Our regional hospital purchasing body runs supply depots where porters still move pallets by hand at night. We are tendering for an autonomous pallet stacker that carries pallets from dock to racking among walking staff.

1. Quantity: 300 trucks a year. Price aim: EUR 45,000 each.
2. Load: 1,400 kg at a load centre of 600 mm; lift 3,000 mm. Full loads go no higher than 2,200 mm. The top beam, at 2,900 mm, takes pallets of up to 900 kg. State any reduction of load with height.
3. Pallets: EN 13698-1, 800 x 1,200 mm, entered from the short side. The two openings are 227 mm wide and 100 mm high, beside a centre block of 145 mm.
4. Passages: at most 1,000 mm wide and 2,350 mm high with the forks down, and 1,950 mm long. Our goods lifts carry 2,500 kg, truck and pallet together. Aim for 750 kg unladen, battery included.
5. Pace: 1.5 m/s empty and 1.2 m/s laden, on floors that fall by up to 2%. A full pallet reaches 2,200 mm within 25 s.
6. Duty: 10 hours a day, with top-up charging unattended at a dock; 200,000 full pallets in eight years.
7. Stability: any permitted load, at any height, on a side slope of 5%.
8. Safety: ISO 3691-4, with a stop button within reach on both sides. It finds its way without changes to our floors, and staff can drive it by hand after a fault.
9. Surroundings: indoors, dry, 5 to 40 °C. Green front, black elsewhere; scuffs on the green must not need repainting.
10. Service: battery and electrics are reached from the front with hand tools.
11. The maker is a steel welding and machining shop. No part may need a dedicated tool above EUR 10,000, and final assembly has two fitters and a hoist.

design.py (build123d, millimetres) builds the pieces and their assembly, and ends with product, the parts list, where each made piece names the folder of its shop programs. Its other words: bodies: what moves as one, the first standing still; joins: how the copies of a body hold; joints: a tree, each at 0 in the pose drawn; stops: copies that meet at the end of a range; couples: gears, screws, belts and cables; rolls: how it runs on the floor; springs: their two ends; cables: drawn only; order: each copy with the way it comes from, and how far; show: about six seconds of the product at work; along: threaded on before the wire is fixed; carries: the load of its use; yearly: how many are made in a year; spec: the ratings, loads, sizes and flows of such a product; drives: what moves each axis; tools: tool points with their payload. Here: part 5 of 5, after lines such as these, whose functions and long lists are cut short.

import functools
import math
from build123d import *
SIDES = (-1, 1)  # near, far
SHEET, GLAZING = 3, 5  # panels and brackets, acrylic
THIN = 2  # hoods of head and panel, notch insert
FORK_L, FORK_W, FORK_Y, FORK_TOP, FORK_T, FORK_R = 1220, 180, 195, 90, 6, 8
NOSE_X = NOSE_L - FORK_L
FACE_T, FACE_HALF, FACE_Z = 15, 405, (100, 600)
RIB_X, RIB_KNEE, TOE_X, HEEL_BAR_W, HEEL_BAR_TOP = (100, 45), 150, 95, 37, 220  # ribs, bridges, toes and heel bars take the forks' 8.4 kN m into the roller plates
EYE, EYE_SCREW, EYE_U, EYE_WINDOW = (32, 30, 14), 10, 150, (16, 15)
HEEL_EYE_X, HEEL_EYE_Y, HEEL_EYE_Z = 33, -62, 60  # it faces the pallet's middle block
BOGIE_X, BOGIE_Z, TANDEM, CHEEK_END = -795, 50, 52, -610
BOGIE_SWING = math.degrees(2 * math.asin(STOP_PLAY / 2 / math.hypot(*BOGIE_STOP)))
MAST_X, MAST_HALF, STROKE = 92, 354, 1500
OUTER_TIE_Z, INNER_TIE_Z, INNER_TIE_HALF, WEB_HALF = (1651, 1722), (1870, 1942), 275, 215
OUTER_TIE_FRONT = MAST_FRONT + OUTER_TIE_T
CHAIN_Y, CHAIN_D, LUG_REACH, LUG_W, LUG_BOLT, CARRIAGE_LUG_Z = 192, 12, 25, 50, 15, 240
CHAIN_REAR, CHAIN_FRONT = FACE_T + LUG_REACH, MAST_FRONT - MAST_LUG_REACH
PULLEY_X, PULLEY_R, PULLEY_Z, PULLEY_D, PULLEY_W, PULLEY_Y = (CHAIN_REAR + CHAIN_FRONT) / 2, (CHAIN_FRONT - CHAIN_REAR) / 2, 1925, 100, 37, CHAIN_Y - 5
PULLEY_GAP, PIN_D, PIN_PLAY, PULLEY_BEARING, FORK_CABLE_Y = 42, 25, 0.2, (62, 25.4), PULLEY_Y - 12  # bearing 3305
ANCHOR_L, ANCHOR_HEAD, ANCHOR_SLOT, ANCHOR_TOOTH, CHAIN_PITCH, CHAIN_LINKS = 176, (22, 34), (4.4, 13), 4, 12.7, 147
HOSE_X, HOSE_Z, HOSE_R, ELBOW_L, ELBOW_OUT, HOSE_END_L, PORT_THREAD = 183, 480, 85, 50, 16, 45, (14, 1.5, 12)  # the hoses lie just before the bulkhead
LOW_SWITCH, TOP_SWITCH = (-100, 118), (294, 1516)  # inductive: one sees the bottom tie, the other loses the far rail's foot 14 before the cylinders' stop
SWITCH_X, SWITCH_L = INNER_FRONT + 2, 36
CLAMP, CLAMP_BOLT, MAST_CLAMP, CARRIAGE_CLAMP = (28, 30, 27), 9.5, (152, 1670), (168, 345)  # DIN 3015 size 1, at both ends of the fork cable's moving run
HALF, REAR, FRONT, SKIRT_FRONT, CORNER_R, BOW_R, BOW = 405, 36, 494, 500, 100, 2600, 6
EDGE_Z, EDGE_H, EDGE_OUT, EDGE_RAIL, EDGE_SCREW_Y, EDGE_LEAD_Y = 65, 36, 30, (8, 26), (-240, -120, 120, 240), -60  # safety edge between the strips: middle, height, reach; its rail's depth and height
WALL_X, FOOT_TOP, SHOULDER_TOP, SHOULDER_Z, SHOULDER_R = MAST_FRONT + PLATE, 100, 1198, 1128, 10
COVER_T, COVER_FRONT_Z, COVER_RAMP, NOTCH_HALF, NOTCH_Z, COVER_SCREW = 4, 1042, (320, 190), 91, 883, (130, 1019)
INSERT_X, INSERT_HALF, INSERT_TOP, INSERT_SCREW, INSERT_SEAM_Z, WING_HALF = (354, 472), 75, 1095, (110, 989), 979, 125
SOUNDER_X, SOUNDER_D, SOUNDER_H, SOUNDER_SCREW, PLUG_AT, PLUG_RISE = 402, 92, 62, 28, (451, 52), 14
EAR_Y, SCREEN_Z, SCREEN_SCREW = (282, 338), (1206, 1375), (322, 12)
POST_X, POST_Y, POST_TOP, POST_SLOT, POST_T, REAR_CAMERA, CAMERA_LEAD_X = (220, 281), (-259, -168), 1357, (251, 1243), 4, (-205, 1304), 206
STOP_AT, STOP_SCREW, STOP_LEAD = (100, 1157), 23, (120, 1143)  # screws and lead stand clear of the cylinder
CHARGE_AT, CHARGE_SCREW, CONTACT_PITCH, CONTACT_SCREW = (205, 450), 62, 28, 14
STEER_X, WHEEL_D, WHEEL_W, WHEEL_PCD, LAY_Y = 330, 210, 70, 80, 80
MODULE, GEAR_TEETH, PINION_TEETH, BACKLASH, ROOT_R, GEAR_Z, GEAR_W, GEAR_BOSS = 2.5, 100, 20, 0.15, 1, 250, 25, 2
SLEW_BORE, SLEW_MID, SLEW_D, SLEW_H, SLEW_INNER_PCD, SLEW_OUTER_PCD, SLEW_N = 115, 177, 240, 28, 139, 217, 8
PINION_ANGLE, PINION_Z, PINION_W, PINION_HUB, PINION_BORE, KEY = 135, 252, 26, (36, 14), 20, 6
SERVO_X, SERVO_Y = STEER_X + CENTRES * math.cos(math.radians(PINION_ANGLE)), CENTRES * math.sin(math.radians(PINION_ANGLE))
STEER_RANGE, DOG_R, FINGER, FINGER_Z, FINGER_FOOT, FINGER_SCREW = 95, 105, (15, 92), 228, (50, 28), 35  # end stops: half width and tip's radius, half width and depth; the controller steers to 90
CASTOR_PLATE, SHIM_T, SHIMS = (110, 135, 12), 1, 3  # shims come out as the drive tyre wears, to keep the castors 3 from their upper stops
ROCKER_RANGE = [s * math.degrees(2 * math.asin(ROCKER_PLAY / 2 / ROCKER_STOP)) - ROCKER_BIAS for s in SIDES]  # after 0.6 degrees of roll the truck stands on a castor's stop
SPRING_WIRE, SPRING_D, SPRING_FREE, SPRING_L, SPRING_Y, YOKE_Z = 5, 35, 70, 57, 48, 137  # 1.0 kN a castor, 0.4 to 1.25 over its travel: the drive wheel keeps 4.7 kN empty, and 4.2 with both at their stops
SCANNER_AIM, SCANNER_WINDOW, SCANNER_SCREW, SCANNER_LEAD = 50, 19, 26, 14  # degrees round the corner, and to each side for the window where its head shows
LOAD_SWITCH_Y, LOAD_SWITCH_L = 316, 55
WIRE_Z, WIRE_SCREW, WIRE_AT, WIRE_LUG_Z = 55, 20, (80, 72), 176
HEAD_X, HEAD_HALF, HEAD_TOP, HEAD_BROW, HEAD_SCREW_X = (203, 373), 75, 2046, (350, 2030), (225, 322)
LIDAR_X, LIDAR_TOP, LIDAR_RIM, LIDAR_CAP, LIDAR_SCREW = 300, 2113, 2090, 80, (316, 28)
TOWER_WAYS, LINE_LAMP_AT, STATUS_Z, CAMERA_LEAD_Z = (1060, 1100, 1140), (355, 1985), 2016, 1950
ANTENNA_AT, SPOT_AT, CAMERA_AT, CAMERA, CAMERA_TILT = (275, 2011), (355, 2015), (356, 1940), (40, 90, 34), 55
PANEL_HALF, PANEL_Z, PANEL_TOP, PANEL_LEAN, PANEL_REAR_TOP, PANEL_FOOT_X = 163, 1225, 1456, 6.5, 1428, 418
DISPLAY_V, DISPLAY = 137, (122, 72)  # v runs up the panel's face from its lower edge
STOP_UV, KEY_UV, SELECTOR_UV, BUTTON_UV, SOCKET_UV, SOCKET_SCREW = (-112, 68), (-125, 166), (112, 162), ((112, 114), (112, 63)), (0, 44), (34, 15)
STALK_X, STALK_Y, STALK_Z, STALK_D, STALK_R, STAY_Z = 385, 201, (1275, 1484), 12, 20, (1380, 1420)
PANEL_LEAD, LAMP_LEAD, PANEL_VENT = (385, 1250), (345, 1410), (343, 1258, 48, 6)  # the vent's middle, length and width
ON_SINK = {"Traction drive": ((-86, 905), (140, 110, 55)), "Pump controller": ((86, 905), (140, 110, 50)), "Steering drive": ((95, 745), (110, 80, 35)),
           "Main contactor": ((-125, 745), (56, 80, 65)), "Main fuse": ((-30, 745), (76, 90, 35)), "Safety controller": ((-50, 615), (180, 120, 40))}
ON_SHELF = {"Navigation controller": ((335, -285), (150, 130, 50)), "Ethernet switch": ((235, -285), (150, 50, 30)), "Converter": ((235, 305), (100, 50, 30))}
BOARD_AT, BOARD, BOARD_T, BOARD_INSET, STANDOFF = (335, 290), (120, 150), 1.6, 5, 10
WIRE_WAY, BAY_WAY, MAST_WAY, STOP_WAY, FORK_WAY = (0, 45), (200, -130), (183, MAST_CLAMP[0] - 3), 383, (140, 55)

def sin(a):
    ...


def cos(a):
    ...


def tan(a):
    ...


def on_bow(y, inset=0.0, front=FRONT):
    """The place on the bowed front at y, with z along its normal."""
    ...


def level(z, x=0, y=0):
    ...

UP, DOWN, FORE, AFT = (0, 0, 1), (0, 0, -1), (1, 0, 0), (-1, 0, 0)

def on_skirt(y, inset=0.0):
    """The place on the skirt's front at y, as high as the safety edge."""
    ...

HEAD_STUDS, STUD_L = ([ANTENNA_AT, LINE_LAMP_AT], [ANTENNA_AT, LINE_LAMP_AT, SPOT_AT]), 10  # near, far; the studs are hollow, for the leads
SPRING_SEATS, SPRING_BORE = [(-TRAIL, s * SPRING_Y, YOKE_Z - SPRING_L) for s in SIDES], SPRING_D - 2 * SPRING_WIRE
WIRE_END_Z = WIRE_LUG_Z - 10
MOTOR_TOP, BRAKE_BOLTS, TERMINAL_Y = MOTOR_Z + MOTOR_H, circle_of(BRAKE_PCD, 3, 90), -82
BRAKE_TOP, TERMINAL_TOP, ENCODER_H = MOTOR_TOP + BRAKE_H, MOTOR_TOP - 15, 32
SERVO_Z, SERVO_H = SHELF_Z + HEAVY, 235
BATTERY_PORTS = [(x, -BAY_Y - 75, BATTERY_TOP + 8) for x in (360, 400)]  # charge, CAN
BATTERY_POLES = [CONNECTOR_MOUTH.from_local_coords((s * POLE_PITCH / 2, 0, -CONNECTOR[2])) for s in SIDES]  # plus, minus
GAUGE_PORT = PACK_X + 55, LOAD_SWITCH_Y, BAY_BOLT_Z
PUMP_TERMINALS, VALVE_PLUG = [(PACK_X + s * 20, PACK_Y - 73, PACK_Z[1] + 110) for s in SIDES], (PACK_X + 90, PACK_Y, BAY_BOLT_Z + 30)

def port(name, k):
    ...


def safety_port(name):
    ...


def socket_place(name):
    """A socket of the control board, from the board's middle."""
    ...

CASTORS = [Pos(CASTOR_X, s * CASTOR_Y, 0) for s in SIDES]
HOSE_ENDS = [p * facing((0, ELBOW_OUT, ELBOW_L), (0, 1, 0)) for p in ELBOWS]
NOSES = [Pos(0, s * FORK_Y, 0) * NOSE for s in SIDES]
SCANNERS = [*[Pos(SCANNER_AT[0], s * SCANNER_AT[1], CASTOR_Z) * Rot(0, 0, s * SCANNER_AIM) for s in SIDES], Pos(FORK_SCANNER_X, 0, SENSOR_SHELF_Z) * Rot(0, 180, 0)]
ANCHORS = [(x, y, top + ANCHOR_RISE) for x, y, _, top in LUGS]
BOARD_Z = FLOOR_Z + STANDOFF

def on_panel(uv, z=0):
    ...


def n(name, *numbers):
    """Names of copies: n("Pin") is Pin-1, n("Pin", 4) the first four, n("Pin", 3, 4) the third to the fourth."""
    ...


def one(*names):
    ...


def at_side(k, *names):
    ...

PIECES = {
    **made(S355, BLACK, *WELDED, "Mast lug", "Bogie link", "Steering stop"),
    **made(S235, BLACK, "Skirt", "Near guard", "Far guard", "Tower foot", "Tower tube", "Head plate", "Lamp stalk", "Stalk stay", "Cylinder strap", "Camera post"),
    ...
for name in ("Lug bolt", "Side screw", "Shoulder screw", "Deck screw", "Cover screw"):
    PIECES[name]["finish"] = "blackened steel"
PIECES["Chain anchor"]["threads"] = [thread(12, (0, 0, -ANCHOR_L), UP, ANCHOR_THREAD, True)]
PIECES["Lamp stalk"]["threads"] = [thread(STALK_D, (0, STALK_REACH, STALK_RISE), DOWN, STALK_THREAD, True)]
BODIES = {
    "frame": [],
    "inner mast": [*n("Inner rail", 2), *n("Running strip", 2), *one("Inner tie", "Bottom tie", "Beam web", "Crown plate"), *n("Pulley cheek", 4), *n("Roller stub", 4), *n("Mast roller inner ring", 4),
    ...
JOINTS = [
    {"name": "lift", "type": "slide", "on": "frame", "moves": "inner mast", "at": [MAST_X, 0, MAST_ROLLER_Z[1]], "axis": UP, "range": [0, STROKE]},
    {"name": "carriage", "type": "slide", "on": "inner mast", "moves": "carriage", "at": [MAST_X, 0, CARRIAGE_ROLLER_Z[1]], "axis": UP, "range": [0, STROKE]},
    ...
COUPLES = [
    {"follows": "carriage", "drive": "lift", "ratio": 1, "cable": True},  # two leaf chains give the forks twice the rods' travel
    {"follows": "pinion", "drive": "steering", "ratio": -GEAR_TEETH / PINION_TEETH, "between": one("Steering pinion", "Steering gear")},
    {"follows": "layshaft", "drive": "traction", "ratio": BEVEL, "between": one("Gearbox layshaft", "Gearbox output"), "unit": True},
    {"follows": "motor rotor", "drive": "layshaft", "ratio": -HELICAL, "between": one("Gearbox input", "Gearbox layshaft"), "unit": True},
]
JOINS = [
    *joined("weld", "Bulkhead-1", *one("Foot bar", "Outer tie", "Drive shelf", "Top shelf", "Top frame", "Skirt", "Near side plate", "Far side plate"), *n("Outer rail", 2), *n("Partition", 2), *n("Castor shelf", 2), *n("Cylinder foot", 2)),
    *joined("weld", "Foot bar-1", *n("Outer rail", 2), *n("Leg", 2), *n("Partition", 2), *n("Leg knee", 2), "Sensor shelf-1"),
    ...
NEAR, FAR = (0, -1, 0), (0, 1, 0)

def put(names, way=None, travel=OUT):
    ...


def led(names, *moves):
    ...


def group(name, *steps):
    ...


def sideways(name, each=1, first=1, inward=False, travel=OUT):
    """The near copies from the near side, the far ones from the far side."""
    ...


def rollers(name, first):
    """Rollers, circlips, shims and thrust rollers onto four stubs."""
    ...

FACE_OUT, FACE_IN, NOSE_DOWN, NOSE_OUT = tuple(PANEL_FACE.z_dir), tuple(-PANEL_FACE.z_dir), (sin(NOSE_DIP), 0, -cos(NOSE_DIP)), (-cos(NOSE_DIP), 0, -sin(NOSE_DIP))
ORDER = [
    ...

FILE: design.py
    *[step for k, way, other in ((1, NEAR, FAR), (2, FAR, NEAR)) for step in (
        group(f"bogie {k}", put(at_side(2 * k - 1, "Bogie link")), put(n("Roller axle", 2 * k - 1, 2 * k), FAR), put(at_side(2 * k - 1, "Load roller", "Load roller bearings"), FAR),
              put(at_side(2 * k, "Load roller", "Load roller bearings"), FAR), put(at_side(2 * k, "Bogie link"), FAR), put(n("Spring pin", 4 * k - 3, 4 * k), UP)),
        put([f"@bogie {k}"], UP), led(at_side(k, "Bogie pivot"), Vector(other) * 140, (0, 0, 300)), *[put([shim], way) for shim in n("Pivot shim", 2 * k - 1, 2 * k)],
        put(at_side(k, "Pivot circlip"), way), put(at_side(k, "Bogie stop pin"), way),
        led(at_side(k, "Scanner head", "Scanner housing"), Vector(other) * 15, (0, 0, -200)), led(n("Scanner screw", 2 * k - 1, 2 * k), (0, 0, 40), (900, 0, 0)),
        *[put([shim], DOWN) for shim in n("Castor shim", SHIMS * (k - 1) + 1, SHIMS * k)],
        put([*at_side(k, "Castor plate", "Castor fork", "Castor rocker", "Castor wheel"), *n("Castor spring", 2 * k - 1, 2 * k)], DOWN), led(n("Castor bolt", 4 * k - 3, 4 * k), (0, 0, 40), (900, 0, 0)))],
    put(at_side(3, "Scanner head", "Scanner housing"), AFT), put(n("Scanner screw", 5, 6), DOWN), put(one("Draw-wire encoder"), AFT), led(n("Draw-wire screw", 2), (60, 0, 0), (0, 0, -200)),
    *[step for name in ("Limit switch", "Limit switch nut") for step in (led(n(name), (50, 0, 0), (0, 0, -300)), put(n(name, 2, 2), FORE))],
    group("wheel gear", put([*one("Gearbox case", "Gearbox output", "Gearbox layshaft", "Gearbox input"), *n("Gearbox taper bearing", 2)]), put(one("Drive wheel rim", "Drive wheel tyre"), NEAR),
          put(n("Wheel bolt", 5), NEAR), group("steering gear", put(one("Steering gear")), put(n("Steering dog", 2), DOWN)), put(["@steering gear"], UP),
          put(one("Slewing ring outer", "Slewing ring inner"), UP), put(n("Gearbox screw", SLEW_N), UP)),
    put(["@wheel gear"], DOWN), led(n("Slewing ring screw", SLEW_N), (0, 0, 60), (900, 0, 0)), put(one("Steering stop"), FORE), led(n("Finger screw", 2), (0, -50, 0), (900, 0, 0)),
    led(one("Motor adapter"), (0, 0, 40), (900, 0, 0)), led(n("Adapter screw", 4), (0, 0, 60), (900, 0, 0)),
    group("electronics", put(one("Electronics plate")), put(one(*ON_SINK), FORE), put(n("Unit screw", 12), FORE)), put(["@electronics"], FORE), put(n("Plate screw", 4), FORE),
    group("steering servo", put(one("Steering servo case", "Steering servo shaft")), put(one("Steering pinion"), DOWN), put(one("Pinion set screw"), (cos(PINION_ANGLE + 180 / PINION_TEETH), sin(PINION_ANGLE + 180 / PINION_TEETH), 0))),
    led(["@steering servo"], (0, 0, 100), (900, 0, 0)), led(n("Servo screw", 4), (0, 0, 260), (900, 0, 0)),
    led(one("Drive motor stator", "Drive motor rotor"), (0, 0, 80), (900, 0, 0)), led(n("Motor screw", 4), (0, 0, 300), (900, 0, 0)),
    led(one("Brake disc", "Brake body"), (0, 0, 90), (900, 0, 0)), led(n("Brake screw", 3), (0, 0, 100), (900, 0, 0)),
    led(one("Motor encoder"), (0, 0, 40), (900, 0, 0)), led(n("Encoder screw", 2), (0, 0, 60), (900, 0, 0)),
    *[put(at_side(k, "Cylinder barrel", "Piston rod"), UP) for k in (1, 2)], put(n("Foot washer", 2), DOWN), put(n("Foot bolt", 2), DOWN), put(n("Rod end", 2), UP), *sideways("Cylinder strap"), *sideways("Strap bolt", 2),
    put(n("Port elbow", 2), FORE), led(n("Hose end", 2), (0, 0, 30), (900, 0, 0)),
    group("carriage", put(one("Face plate")), put(n("Roller plate", 2), FORE), put(n("Carriage toe", 2), FORE), put(n("Heel bar", 2), FORE), put(n("Carriage rib", 2), FORE), put(one("Eye bracket"), FORE),
          *sideways("Roller stub", 2, 5), put(n("Heel bridge", 2), FORE), put(n("Edge bar", 2), FORE), put(n("Carriage lug", 2), FORE), put(one("Wire lug"), FORE),
          put(n("Fork stiffener", 4), AFT), put(n("Fork", 2), UP), put(n("Nose plate", 2), AFT), put(n("Nose rim", 2), NOSE_OUT),
          *rollers("Guide roller", 5), put(n("Fork sensor", 2), NOSE_DOWN), put(n("Sensor screw", 4), NOSE_DOWN), put(n("Fork sensor", 3, 3), FORE), led(n("Sensor screw", 5, 6), (0, 0, 40), (400, 0, 0)),
          put(one("Wire end"), DOWN), put(n("Cable clamp", 2, 2), FORE), put(n("Clamp screw", 2, 2), FORE),
          put(one("Fork junction box"), FORE), put(n("Unit screw", 19, 20), FORE),
          *[step for k in (3, 4) for step in (group(f"anchor {k}", put(at_side(k, "Chain anchor")), put(at_side(k, "Upper anchor nut"), DOWN)), put([f"@anchor {k}"], UP))], led(n("Lower anchor nut", 3, 4), (0, 0, -120), (400, 0, 0))),
    group("inner mast", put(one("Crown plate")), put(n("Inner rail", 2), DOWN), put(n("Pulley cheek", 4), DOWN), put(one("Bottom tie"), FORE), put(one("Inner tie"), FORE), put(one("Beam web"), FORE),
          *sideways("Running strip"), *sideways("Roller stub", 2), *rollers("Mast roller", 1),
          *[step for k, way, other in ((1, NEAR, FAR), (2, FAR, NEAR)) for step in (
              group(f"pulley {k}", put(at_side(k, "Chain pulley")), put(at_side(k, "Pulley bearing outer ring", "Pulley bearing inner ring"), way),
                    put(at_side(2 * k - 1, "Pulley spacer"), other), put(at_side(2 * k, "Pulley spacer"), way), put(at_side(4 * k - 3, "Pulley shim"), other), put(at_side(4 * k - 2, "Pulley shim"), way)),
              put([f"@pulley {k}"], AFT), led(at_side(k, "Pulley pin"), Vector(other) * 80, (-400, 0, 0)),
              *[led([ring], Vector(way) * 15, (-400, 0, 0)) for ring in (*n("Pulley shim", 4 * k - 1, 4 * k), f"Pulley circlip-{k}")])],
          put(["@carriage"], DOWN)),
    put(["@inner mast"], UP), put(n("Rod bolt", 2), UP),
    *[step for k, way, other in ((1, NEAR, FAR), (2, FAR, NEAR)) for step in (
        group(f"top roller {k}", put(at_side(k, "Top roller stub")), put(at_side(k + 4, "Guide roller inner ring", "Guide roller"), other), put(at_side(k + 8, "Roller circlip"), other)),
        put([f"@top roller {k}"], FORE), put(at_side(k, "Eccentric bush"), way), put(at_side(k, "Top roller bolt"), way),
        group(f"rear roller {k}", put(at_side(k + 2, "Top roller stub")), put(at_side(k + 6, "Guide roller inner ring", "Guide roller"), other), put(at_side(k + 10, "Roller circlip"), other),
              put(at_side(k + 8, "Roller shim"), other), put(at_side(k, "Wear pad"), other)),
        put([f"@rear roller {k}"], AFT), put(at_side(k + 2, "Eccentric bush"), way), put(at_side(k + 2, "Top roller bolt"), way),
        group(f"anchor {k}", put(at_side(k, "Chain anchor")), put(at_side(k, "Upper anchor nut"), DOWN), put(at_side(k, "Mast lug"), DOWN), put(at_side(k, "Lower anchor nut"), DOWN), put(at_side(k, "Lug dowel"), FORE)),
        put([f"@anchor {k}"], AFT))], put(n("Lug bolt", 8), FORE), put(one("Cable clamp"), FORE), put(one("Clamp screw"), FORE),
    group("battery", put(one("Battery")), put(one("Battery socket", "Battery plug"), UP), put(n("Connector screw", 2), UP)), put(["@battery"], FORE),
    # Pack and charging block come built from their suppliers
    group("power pack", put(one("Pack manifold")), group("tank", put(one("Pack tank")), put(one("Tank clamp"), UP)), put(["@tank"], DOWN), put(one("Pack motor"), UP), put(n("Pump screw", 4), UP),
          put(one("Pack lowering valve", "Load switch"), FORE), put(n("Port elbow", 3, 4), AFT), put(n("Hose end", 3, 4), DOWN)), put(["@power pack"], FORE),
    led(n("Bay bolt", 2), (0, 50, 0), (900, 0, 0)), led(n("Bay bolt", 3, 4), (0, -50, 0), (900, 0, 0)),
    put(one("Charging block"), FAR), put(n("Charging contact", 2), FAR), put(n("Contact plate screw", 4), FAR), put(n("Contact screw", 2), FAR), led(n("Contact nut", 2), (0, -20, 0), (900, 0, 0)),
    led(one(*ON_SHELF), (0, 0, 40), (900, 0, 0)), led(n("Unit screw", 13, 18), (0, 0, 80), (900, 0, 0)), led(n("Standoff", 4), (0, 0, 80), (900, 0, 0)), led(one("Control board"), (0, 0, 70), (900, 0, 0)),
    led(n("Board screw", 4), (0, 0, 70), (900, 0, 0)),
    group("head hood", put(one("Head hood")), put(one("Near head side"), NEAR), put(one("Far head side"), FAR), *sideways("Antenna"), *sideways("Line lamp"), put(one("Spot lamp"), FAR), put(one("Status light"), FORE),
          led(n("Stud nut", 2), (0, 20, 0), (0, 0, -200)), led(n("Stud nut", 3, 5), (0, -20, 0), (0, 0, -200))),
    group("tower", put(one("Tower tube")), put(one("Tower foot"), DOWN), put(one("Head plate"), UP), put(one("Camera bracket"), FORE), put(n("Tower grommet", 7, 7), FORE), put(one("Lidar base", "Lidar window", "Lidar cap"), UP),
          led(n("Lidar screw", 2), (0, 0, -120), (400, 0, 0)), put(one("Depth camera"), FORE), *sideways("Camera screw"), put(["@head hood"], UP), *sideways("Hood screw", 2)),
    put(["@tower"], UP), led(n("Tower bolt", 4), (0, 0, 250)), *sideways("Tower grommet", 3, travel=40),
    put(one("Mast screen"), NEAR), led(n("Screen screw", 4), (900, 0, 0)), put(one("Near side panel"), NEAR), put(one("Far side panel"), FAR), *sideways("Side screw", 2),
    group("near shoulder", put(one("Near shoulder")), put(at_side(1, "Shoulder cap"), FORE), put(one("Camera post"), UP), put(one("Pallet camera"), AFT), put(one("Post screw"), FORE), put(at_side(1, "Side stop box", "Side stop head"), NEAR), put(n("Stop screw", 2), FAR)),
    group("far shoulder", put(one("Far shoulder")), put(at_side(2, "Shoulder cap"), FORE), put(at_side(2, "Side stop box", "Side stop head"), FAR), put(n("Stop screw", 3, 4), NEAR)),
    put(["@near shoulder"], NEAR), put(["@far shoulder"], FAR), put(n("Shoulder screw", 4), UP, 100), put(n("Mast grommet", 2), UP, 40),
    put(one("Panel back"), FORE), put(n("Panel bolt", 4), FORE),
    group("panel", put(one("Panel hood")), put(one("Near panel side"), NEAR), put(one("Far panel side"), FAR), put(one("Lamp stalk"), FAR), put(one("Stalk stay"), FORE), put(one("Display"), FACE_OUT),
          put(one("Panel stop body", "Panel stop head"), FACE_OUT), put([*one("Key switch", "Mode selector"), *n("Push button", 2)], FACE_OUT), led(n("Switch nut", 5), Vector(FACE_IN) * 45, (-400, 0, 0)),
          put(one("Hand control socket"), FACE_IN), put(n("Socket screw", 4), FACE_OUT), put(one("Lamp nut"), UP), put(one("Warning lamp", "Warning lamp lens"), UP), put(one("Small grommet", "Pendant grommet"), FAR), put(one("Card holder"), FAR), put(n("Holder screw", 2), FAR)),
    put(["@panel"], FORE), *sideways("Hood screw", 2, 5),
    # Cover, insert and deck slide off forward, after two screws each, and lay open battery, pack, drives and board
    put(one("Deck"), FORE), put(n("Deck screw", 2), UP),
    group("insert", put(one("Notch insert")), *sideways("Insert cheek"), put(one("Sounder"), UP), put(n("Sounder screw", 2), DOWN), put(one("Angle plug"), UP), put(one("Plug nut"), DOWN)),
    put(["@insert"], FORE), put(n("Insert screw", 2), FORE),
    group("cover", put(one("Green cover")), put(n("Cover tab", 4), AFT)), put(["@cover"], FORE),
    *[put(at_side(k, name), on_bow(s * COVER_SCREW[0]).z_dir) for name in ("Cover washer", "Cover screw") for k, s in zip((1, 2), SIDES)],
]


# ---- Chains, hoses and wiring

CHAIN, HOSE, PLUS, MINUS, MAINS, DATA, SIGNAL, SAFETY = "blackened steel", "black rubber", "red plastic", "black plastic", "orange plastic", "green plastic", "grey plastic", "yellow plastic"
BEND = 3.6  # the radius of a laid cable, in diameters


def rounded(points, r, body="frame"):
    """Stations along a run of straights whose corners are bent to a radius."""
    points = [Vector(p) for p in points]
    ways = [(q - p).normalized() for p, q in zip(points, points[1:])]
    stations = [(points[0], ways[0])]
    for p, a, b in zip(points[1:], ways, ways[1:]):
        half = a.get_angle(b) / 2
        stations += [(p - a * r * tan(half), a), (p + (b - a).normalized() * r * (1 / cos(half) - 1), (a + b).normalized()), (p + b * r * tan(half), b)]
    stations.append((points[-1], ways[-1]))
    return [[body, list(p), list(way)] for k, (p, way) in enumerate(stations) if k == 0 or (p - stations[k - 1][0]).length > 0.2]


def cable(d, finish, *runs):
    return {"d": d, "finish": finish, "through": [station for run in runs for station in run]}


def square(start, end, *moves):
    """Corners of a run along the axes. A move is an axis and where it ends; an axis alone ends in line with the run's end."""
    points = [Vector(start)]
    for move in moves:
        axis, to = (move, getattr(Vector(end), move.upper())) if isinstance(move, str) else move
        points.append(Vector([to if name == axis else v for name, v in zip("xyz", points[-1])]))
    return points


def lead(d, finish, start, end, *moves, body="frame"):
    return cable(d, finish, rounded(square(start, end, *moves), BEND * d, body))


def socket(name):
    x, y = socket_place(name)
    return BOARD_AT[0] + x, BOARD_AT[1] + y, BOARD_Z + BOARD_T


def over_pulley(y):
    return [["inner mast", [PULLEY_X + PULLEY_R * cos(a), y, PULLEY_Z + PULLEY_R * sin(a)], [-sin(a), 0, cos(a)]] for a in range(0, 181, 20)]


def hose(*points):
    return cable(11, HOSE, rounded(points, HOSE_R))


def panel_link(a, b):
    """A loop between the backs of two panel switches."""
    (u0, v0, z0), (u1, v1, z1) = a, b
    step = Vector(u1 - u0, v1 - v0).normalized() * 5
    return cable(3, SIGNAL, rounded([on_panel((u + k * step.X, v + k * step.Y), z).position for u, v, z, k in ((u0, v0, z0, 1), (u0, v0, -60, 1), (u1, v1, -60, -1), (u1, v1, z1, -1))], 3 * BEND))


def tip_lead(side, k):
    """From a fork tip along the flange, under the inner stiffener's end and along its side, through the face plate to the junction box."""
    eye, y, z = NOSES[side > 0] * Pos(-EYE_U + EYE[0] / 2, 0, -FORK_T - EYE[2] / 2), side * FORK_WAY[0], FORK_WAY[1]
    start, end, flank = eye.position, port("Fork junction box", k), side * (FORK_Y - FORK_W / 2 + FORK_T + 4)
    return cable(4, SIGNAL, rounded([start, (eye * Pos(25, 0, 0)).position, (NOSE_X - 15, flank, z), (CHEEK_END, flank, z), (CHEEK_END + 40, y, z),
                                     *square((RIB_X[0] + 12, y, z), end, "z", "y", "x")], 4 * BEND, "carriage"))


ANCHOR_TOP, HOSE_TIPS = ANCHOR_HEAD[1], [(p * level(HOSE_END_L)).position for p in HOSE_ENDS]
SCANNER_LEADS = [(p * Pos(SCANNER_LEAD, 0)).position for p in SCANNERS]
SWITCH_BACKS = [[(*uv, -45) for uv in chain] for chain in ((KEY_UV, SELECTOR_UV, BUTTON_UV[0]), (BUTTON_UV[1], STOP_UV))]  # start goes to the board, reset to the safety controller
PENDANT_OUTSIDE = [(PLUG_AT[0], PLUG_AT[1] + 26, INSERT_TOP + PLUG_RISE), (PLUG_AT[0], 115, INSERT_TOP + PLUG_RISE), (492, 205, 1128), (462, 205, 1238), (PANEL_LEAD[0], 205, PANEL_LEAD[1]),
                   (PANEL_LEAD[0], PANEL_HALF + 6, PANEL_LEAD[1])]
PENDANT_INSIDE = [(PANEL_LEAD[0], PANEL_HALF - 6, PANEL_LEAD[1]), (PANEL_LEAD[0], 80, PANEL_LEAD[1]), (343, 48, 1256), *(on_panel(SOCKET_UV, -THIN - back).position for back in (68, 24))]
FORK_FEED = square((MAST_WAY[0], MAST_CLAMP[0], SHOULDER_TOP), socket("Forks"), ("z", 1115), "y", "x", "z")[:0:-1]
FORK_RISE = [(MAST_WAY[0], MAST_CLAMP[0], SCREEN_Z[1]), *[(OUTER_TIE_FRONT + CLAMP[2] / 2, MAST_CLAMP[0], z) for z in (OUTER_TIE_Z[0] - 10, OUTER_TIE_Z[1] + 10)],
             (CHAIN_FRONT, FORK_CABLE_Y, 1790), (CHAIN_FRONT, FORK_CABLE_Y, 1830)]

# Rails. Battery: 24 V, 210 Ah, through its two-pole plug and the 200 A fuse; 25 mm2 cores. Behind the main contactor it feeds the traction drive (170 A peak) and the pump controller (125 A at 177 bar,
#   140 A at relief). The two share a limit of 200 A over CAN: while the pump runs, the truck only creeps.
#   The steering drive (21 A, 31 A peak, 2 x 4 mm2) has the block's 30 A way. The charging block feeds the battery's BMS with 80 A (2 x 16 mm2), and is dead until the BMS admits a charger.
#   Control rail: 24 V, 6 A, from the 10 A way through the converter, which the key turns on, to the control board, which feeds the safety and navigation controllers, the switch and all that is below.
# Traction drive: motor (3 x 16 mm2), brake (1.3 A) and encoder, all fixed to the frame. Steering drive: servo and its absolute encoder, one hybrid cable.
# Pump controller: pump motor, and the lowering and holding valves (0.75 A each), which lie in series in the oil and shut without current.
# CAN runs from the board through the three drives, and to the battery and the safety controller, which passes the fork height on.
# Stop circuit, ISO 3691-4, PL d: the safety controller reads the three stop buttons, each on two pulsed channels, the OSSD pairs of the three scanners, and the safety edge. It holds the
#   contactor's coil, safe torque off of traction and steering, and the pump controller's enable; so a stop cuts all drives, drops the brake and shuts both valves, whatever navigation controller
#   and board do. It reads back the contactor's mirror contact and the drives' state, and after a stop button or a fault stays off until reset is pressed.
#   Speed, steering angle and fork height reach it on two channels each, by their own cables from the three safety encoders; the low switch proves the draw wire at every lowering.
#   By them it switches the scanners' fields, and allows 1.5 m/s straight ahead, 0.6 beyond 20 degrees of steering, and 0.3 with the forks over 300 mm. It mutes the fork scanner only for
#   entering a pallet, at 0.3 m/s with the forks under 200 mm, and wants its field clear again above that.
#   The wedge before the cover, 570 wide and 260 deep, lies between the corner scanners' fields, so nobody gets into it unseen. After a broken field or a pressed button the lift is barred, and
#   the first 300 mm forward are driven at 0.08 m/s, from which the truck stops within the safety edge's overtravel.
#   Manual mode: the selector has two channels of its own, and so have the hand control's three-position enabling switch and its stop button. While the selector stands at manual and the enabling
#   switch is held, scanners and edge are muted and the truck is held to 0.3 m/s; the hand control's CAN only says where to go.
# Board outputs: sounder, warning lamp, spot lamp, status light, line lamps. Inputs: key, selector, start, hand control, top switch, load switch.
# Load chart, at a load centre of 600: 1,400 kg up to 2,500 mm and 1,000 kg up to 3,000, where the truck holds a side slope of 7%, the give of legs and castors counted. The load switch,
#   read while the load hangs still, ends the lift at 2,500.
# Ethernet switch, with 24 V on each port: lidar and two cameras, which have no part in the stop circuit. Navigation controller: display and antennas.
# Plugs (but for the battery's), lugs, edge guards and the ties of the fixed runs are left out
CABLES = [
    # Leaf chains LH0844 of 147 pitches, 44 kN each against 7.4 at the rated load, from the outer mast over the pulleys to the carriage; round, without their pins
    *[cable(CHAIN_D, CHAIN, [["frame", [x, y, z + ANCHOR_TOP], UP]], over_pulley(y), [["carriage", [CHAIN_REAR, y, ANCHORS[2][2] + ANCHOR_TOP], DOWN]]) for x, y, z in ANCHORS[:2]],
    cable(1, "steel", [["frame", [*WIRE_AT, WIRE_Z + 36], UP], ["carriage", [*WIRE_AT, WIRE_END_Z], UP]]),  # the draw wire
    # Hoses EN 857 1SC DN6, 225 bar, least bend radius 75
    hose(*square(HOSE_TIPS[0], HOSE_TIPS[2], ("z", HOSE_Z), "y", "z")),
    hose(HOSE_TIPS[1], HOSE_TIPS[1] + Vector(0, 0, 60), HOSE_TIPS[3] - Vector(0, 0, 60), HOSE_TIPS[3]),
    # Power
    lead(10, PLUS, BATTERY_POLES[0], port("Main fuse", 0), ("y", -170), ("z", 645), "y", "z", "x"),
    lead(10, MINUS, BATTERY_POLES[1], port("Main fuse", 2), ("y", -120), ("x", 385), "z", ("x", 265), "y", "x"),
    lead(16, MAINS, (CHARGE_AT[0], HALF, CHARGE_AT[1]), BATTERY_PORTS[0], ("y", 200), ("z", 940), "x", "y", "z"),
    lead(10, PLUS, port("Main fuse", 1), port("Main contactor", 0), ("x", 285), ("z", 650), "y", "z", "x"),
    lead(10, PLUS, port("Main contactor", 1), port("Traction drive", 1), ("x", 300), ("y", -65), "z", "y", "x"),
    lead(10, PLUS, port("Main contactor", 2), port("Pump controller", 0), ("x", 285), ("z", 800), "y", "z", "x"),
    lead(10, MINUS, port("Main fuse", 3), port("Traction drive", 3), ("x", 275), ("z", 695), ("y", 45), "z", "y", "x"),
    lead(10, MINUS, port("Main fuse", 5), port("Pump controller", 1), ("x", 290), ("y", 110), "z", "y", "x"),
    lead(10, PLUS, PUMP_TERMINALS[0], port("Pump controller", 3), ("y", 160), ("x", 200), ("z", 770), ("x", 275), "y", "z", "x"),
    lead(10, MINUS, PUMP_TERMINALS[1], port("Pump controller", 5), "y", "z", "x"),
    lead(9, MINUS, port("Main fuse", 6), port("Steering drive", 3), ("x", 250), ("z", 655), "y", "z", "x"),
    lead(9, MAINS, (SERVO_X, SERVO_Y, SERVO_Z + SERVO_H), port("Steering drive", 4), ("z", 640), ("y", 40), ("x", 290), "z", "y", "x"),
    cable(18, MAINS, rounded([(STEER_X, TERMINAL_Y, TERMINAL_TOP), (STEER_X, TERMINAL_Y, 700), (STEER_X, *tuple(port("Traction drive", 6))[1:]), port("Traction drive", 6)], 18 * BEND)),
    lead(4, SIGNAL, (STEER_X + 50, 0, BRAKE_TOP), port("Traction drive", 4), ("z", 635), ("x", 275), "y", "z", "x"),
    lead(5, SIGNAL, (STEER_X, 15, BRAKE_TOP + ENCODER_H), port("Traction drive", 5), ("z", 650), ("x", 265), "z", "y", "x"),
    # Control rail and CAN
    lead(6, MINUS, port("Main fuse", 4), port("Converter", 0), "x", ("y", 75), ("z", 770), ("y", 150), ("z", 1075), "y", "z"),
    lead(6, MINUS, port("Converter", 1), socket("Supply"), ("z", 1075), "y", "x", "z"),
    lead(6, MINUS, port("Navigation controller", 0), socket("Navigation"), ("z", 1090), ("x", 170), "y", "x", "z"),
    lead(4, MINUS, port("Ethernet switch", 3), socket("Switch"), ("z", 1065), ("x", 175), "y", ("z", 1105), "x", "z"),
    lead(5, DATA, port("Traction drive", 0), socket("Drives"), ("x", 275), ("z", 920), ("x", 234.5), ("y", 120), ("z", 1075), "x", "y", "z"),
    lead(5, DATA, port("Traction drive", 2), port("Pump controller", 2), ("x", 257), ("z", 840), "y", "z", "x"),
    lead(5, DATA, port("Pump controller", 6), port("Steering drive", 1), ("x", 255), "z", "y", "x"),
    lead(5, DATA, BATTERY_PORTS[1], socket("Battery"), ("z", 965), ("y", 310), ("x", 440), ("z", 1045), "y", "x", "z"),
    # Stop circuit
    lead(5, DATA, safety_port("Board"), socket("Safety"), "x", ("y", 135), ("z", 940), ("x", 250), ("z", 1050), "x", "y", "z"),

    lead(4, SAFETY, (STOP_LEAD[0], -HALF, STOP_LEAD[1]), safety_port("Near stop"), ("y", -STOP_WAY), ("x", 175), ("z", 1015), ("y", -160), ("x", 240), ("z", 700), "y", "z", "x"),
    lead(4, SAFETY, (STOP_LEAD[0], HALF, STOP_LEAD[1]), safety_port("Far stop"), ("y", STOP_WAY), ("x", 175), ("y", 120), ("x", 225), "z", ("x", 260), "y", "x"),
    lead(5, SAFETY, on_panel((STOP_UV[0], STOP_UV[1] - 5), -45).position, safety_port("Panel stop"), ("x", 335), ("z", 1335), ("y", 0), ("x", 250), ("y", -40), ("z", 1060), ("y", 15), ("z", 730), "y", "z", "x"),
    lead(5, SAFETY, SCANNER_LEADS[0], safety_port("Near scanner"), ("z", 480), ("x", 195), "y", ("x", 245), "z", "x"),
    lead(5, SAFETY, SCANNER_LEADS[1], safety_port("Far scanner"), ("z", 200), ("y", 200), ("x", 270), "z", "y", "x"),
    lead(5, SAFETY, SCANNER_LEADS[2], safety_port("Fork scanner"), ("z", WIRE_WAY[1] - 4), ("x", 205), ("y", -135), ("z", 335), ("x", 245), ("y", -175), "z", "y", "x"),
    lead(4, SAFETY, port("Main contactor", 3), safety_port("Contactor"), ("x", 275), ("y", -80), "z", "y", "x"),
    lead(5, SAFETY, port("Traction drive", 7), safety_port("Traction"), ("x", 255), ("y", 5), ("x", 215), ("z", 835), ("x", 260), "z", "y", "x"),
    lead(4, SAFETY, port("Steering drive", 0), safety_port("Steering"), ("x", 240), ("y", 25), "z", "y", "x"),
    lead(4, SAFETY, port("Pump controller", 7), safety_port("Pump"), ("x", 285), "z", "y", "x"),
    lead(4, SAFETY, on_skirt(EDGE_LEAD_Y).origin, safety_port("Edge"), ("x", 480), ("y", -170), ("z", 395), ("x", 260), "z", "y", "x"),
    lead(4, SAFETY, (STEER_X, -15, BRAKE_TOP + ENCODER_H), safety_port("Speed"), ("z", 645), ("x", 235), ("y", 15), ("z", 610), "y", "z", "x"),
    lead(4, SAFETY, (SERVO_X + 18, SERVO_Y - 18, SERVO_Z + SERVO_H), safety_port("Angle"), "z", "y", "x"),
    lead(4, SAFETY, (130, WIRE_AT[1] - 30, WIRE_WAY[1] + 5), safety_port("Height"), ("y", WIRE_WAY[0]), ("x", 210), ("y", -130), ("z", 540), "y", ("x", 240), "z", "x"),
    lead(3, SAFETY, (SWITCH_X + SWITCH_L, *LOW_SWITCH), safety_port("Low switch"), ("x", 205), ("y", -125), ("z", 490), "y", ("x", 235), "z", "x"),
    lead(3, SAFETY, on_panel((SELECTOR_UV[0], SELECTOR_UV[1] + 5), -45).position, safety_port("Mode"), ("x", 325), ("z", 1315), ("y", 0), ("x", 285), "y", ("z", 915), ("x", 235), "z", "x"),
    lead(4, SAFETY, (PLUG_AT[0] - 4, PLUG_AT[1], INSERT_TOP - 10), safety_port("Hand control"), ("z", 1025), ("y", 120), ("x", 240), ("z", 740), ("y", -50), "z", "y", "x"),
    # Panel, valves and switches
    lead(4, SIGNAL, on_panel((BUTTON_UV[0][0], BUTTON_UV[0][1] - 5), -45).position, socket("Panel"), ("x", 325), ("y", 10), ("x", 260), ("y", -35), ("z", 1055), "y", "x", "z"),
    lead(3, SIGNAL, on_panel((KEY_UV[0], KEY_UV[1] + 6), -45).position, port("Converter", 2), ("x", 325), ("z", 1325), ("y", -5), ("x", 295), ("z", 1060), ("x", 267), ("y", 260), ("x", 290), "y", "x", "z"),
    *[panel_link(a, b) for chain in SWITCH_BACKS for a, b in zip(chain, chain[1:])],
    cable(9, MINUS, rounded(PENDANT_OUTSIDE, 32), rounded(PENDANT_INSIDE, 32)),
    lead(6, MINUS, (PLUG_AT[0] + 3, PLUG_AT[1], INSERT_TOP - 10), socket("Hand control"), ("z", 1015), "y", ("z", 1060), "x", "z"),
    lead(4, SIGNAL, VALVE_PLUG, port("Pump controller", 4), "z", ("y", 200), ("x", 255), "y", "x"),
    lead(3, SIGNAL, Vector(GAUGE_PORT) + Vector(LOAD_SWITCH_L, 0, 0), socket("Load switch"), ("x", 445), ("z", 1040), "y", "x", "z"),
    lead(4, SIGNAL, (SWITCH_X + SWITCH_L, *TOP_SWITCH), socket("Top switch"), ("x", 212), ("z", 1220), ("y", MAST_WAY[1] - 4), ("x", MAST_WAY[0]), ("z", 1080), "x", "y", "z"),
    # Lamps and sounder
    lead(3, SIGNAL, (SOUNDER_X, 0, INSERT_TOP), socket("Sounder"), ("z", 1015), "y", ("z", 1040), "x", "z"),
    lead(3, PLUS, (LAMP_LEAD[0], STALK_Y - 10, STALK_Z[1] + 1), socket("Warning lamp"), ("z", LAMP_LEAD[1]), ("y", 5), ("z", 1325), "x", ("z", 1065), ("y", 30), ("x", 265), "y", ("z", 1040), "x", "z"),
    lead(3, SIGNAL, (SPOT_AT[0], HEAD_HALF + SHEET - STUD_L, SPOT_AT[1]), socket("Spot lamp"), ("y", 45), ("z", 1990), ("x", 245), ("z", 1965), "x", ("z", 1100), ("x", 267), "y", ("z", 1055), "x", "z"),
    lead(3, SIGNAL, (HEAD_X[1], 0, STATUS_Z), socket("Status light"), ("x", 345), ("y", 65), ("x", 240), ("y", 40), ("z", 1965), ("x", 290), ("z", 1100), ("x", 262), "y", ("z", 1040), "x", "z"),
    lead(3, SIGNAL, (LINE_LAMP_AT[0], STUD_L - SHEET - HEAD_HALF, LINE_LAMP_AT[1]), socket("Near line lamp"), ("y", -45), ("x", 250), ("y", -20), ("z", 1960), ("x", 285), ("z", 1100), ("x", 257), "y", "x", "z"),
    lead(3, SIGNAL, (LINE_LAMP_AT[0], HEAD_HALF + SHEET - STUD_L, LINE_LAMP_AT[1]), socket("Far line lamp"), ("y", 50), ("x", 250), ("y", 25), ("z", 1960), ("y", 50), ("x", 290), ("z", 1095), ("x", 262), ("y", 295), ("z", 1040), "y", "x", "z"),
    # Data
    lead(5, DATA, port("Ethernet switch", 1), port("Navigation controller", 1), ("z", 1090), ("y", -380), "x", "y", "z"),
    lead(6, DATA, (LIDAR_X - 40, -25, 2015), port("Ethernet switch", 6), ("x", 235), ("z", 1965), ("x", 290), ("z", 1040), ("x", 245), ("z", 995), ("y", -160), ("z", 1075), ("x", 200), "y", "x", "z"),
    lead(5, DATA, (CAMERA_AT[0] - 20.5, 0, CAMERA_LEAD_Z), port("Ethernet switch", 4), ("x", 265), ("y", -50), ("z", 1095), ("y", -225), ("x", 210), "y", "x", "z"),
    lead(5, DATA, (CAMERA_LEAD_X, REAR_CAMERA[0], REAR_CAMERA[1] - 15), port("Ethernet switch", 5), ("z", 1080), ("x", 170), "y", "x", "z"),
    lead(5, DATA, on_panel((0, DISPLAY_V), -28).position, port("Navigation controller", 2), ("x", 335), ("z", 1320), ("x", 267), ("z", 1060), ("y", -240), ("z", 1100), "x", "y", "z"),
    lead(3, MINUS, (ANTENNA_AT[0], STUD_L - SHEET - HEAD_HALF, ANTENNA_AT[1]), port("Navigation controller", 4), ("y", -45), ("x", 235), ("z", 1965), ("x", 260), ("z", 1100), "y", "x", "z"),
    lead(3, MINUS, (ANTENNA_AT[0], HEAD_HALF + SHEET - STUD_L, ANTENNA_AT[1]), port("Navigation controller", 3), ("y", 45), ("x", 235), ("z", 1960), ("y", -50), ("x", 260), ("z", 1135), "y", "x", "z"),
    # Forks: over the far pulley, beside the chain
    cable(6, MINUS, rounded(FORK_FEED + FORK_RISE, 6 * BEND), over_pulley(FORK_CABLE_Y),
          rounded(square((FACE_T + CLAMP[2] / 2, CARRIAGE_CLAMP[0], CARRIAGE_CLAMP[1] + CLAMP[1] / 2), port("Fork junction box", 2), ("z", 300), ("x", 105), "y", "z", "x"), 6 * BEND, "carriage")),
    tip_lead(-1, 0), tip_lead(1, 4),
    lead(3, SIGNAL, (HEEL_EYE_X + EYE[0] / 2, HEEL_EYE_Y, HEEL_EYE_Z + EYE[2] / 2), port("Fork junction box", 1), ("x", 100), "z", "y", "x", body="carriage"),
]

product = {
    "name": "Autonomous pallet stacker",
    "yearly": 300,
    "pieces": PIECES,
    "bodies": BODIES,
    "joins": JOINS,
    "joints": JOINTS,
    "couples": COUPLES,
    "stops": [{"joint": "lift", "at": at, "between": one("Piston rod", "Cylinder barrel")} for at in (0, STROKE)]
    + [{"joint": f"bogie {k}", "at": s * BOGIE_SWING, "between": [f"Bogie link-{2 * k - 1 + (k == 2)}", f"Bogie stop pin-{k}"]} for k in (1, 2) for s in SIDES]
    + [{"joint": f"castor rocker {k}", "at": at, "between": at_side(k, "Castor rocker", "Castor fork")} for k in (1, 2) for at in ROCKER_RANGE]
    + [{"joint": "steering", "at": -s * STEER_RANGE, "between": [dog, "Steering stop-1"]} for s, dog in zip(SIDES, n("Steering dog", 2))],
    "springs": [{"copy": f"Castor spring-{2 * k + j + 1}", "from": [f"castor rocker {k + 1}", list(p.position + Vector(x, y, z))], "to": [f"castor {k + 1}", list(p.position + Vector(x, y, YOKE_Z))]}
                for k, p in enumerate(CASTORS) for j, (x, y, z) in enumerate(SPRING_SEATS)],
    "drives": [
        # 22:1 at 95%; 1.5 m/s empty, 1.2 laden. The brake stops the truck in 0.45 m empty and 0.6 m laden, or 0.67 m laden down a 2% slope, its closing time included.
        # With the mast up it would pitch at 0.18 g, but at 0.3 m/s it has about a quarter of the energy to go over
        {"joint": "traction", "by": one("Drive motor stator", "Drive motor rotor"), "with": "steering", "rated": 100, "peak": 260, "speed": 818, "brake": True},
        {"joint": "steering", "by": one("Steering servo case", "Steering servo shaft"), "rated": 200, "peak": 400, "speed": 70},  # 50:1 and 5:1
        # 177 and 195 bar; 6.6 l/min laden asks 2.3 kW of the pack's motor; empty, it runs up to 85 mm/s. Both cylinders push, and the pack's check valve is the brake
        {"joint": "lift", "by": one("Cylinder barrel", "Piston rod"), "rated": 34000, "peak": 37500, "speed": 57.5, "brake": True},
    ],
    "tools": [{"on": "Fork-1", "at": [-600, 0, FORK_TOP], "payload_kg": 1400}],  # the load lies on both forks
    "carries": [{"on": n("Fork", 2), "newtons": 13730}],
    "rolls": {"along": [1, 0, 0], "driven_by": "traction", "wheels": [["traction", "Drive wheel tyre-1"], *[[f"load roller {k}", f"Load roller-{k}"] for k in range(1, 5)],
                                                                      *[[f"castor wheel {k}", f"Castor wheel-{k}"] for k in (1, 2)]]},
    "cables": CABLES,
    "order": ORDER,
    "show": [{"move": {"traction": -540}, "seconds": 1.3}, {"move": {"lift": STROKE}, "seconds": 2}, {"move": {"lift": 100}, "seconds": 1.4}, {"move": {"traction": 0}, "seconds": 1},
             {"move": {"steering": 90}, "seconds": 0.6}, {"move": {"steering": 0, "lift": 0}, "seconds": 0.6}],
    "spec": {"size": [1750, 898, 2113], "grams": 750000, "volts": 24, "run_hours": 10},  # over the safety edge and the stop buttons
}
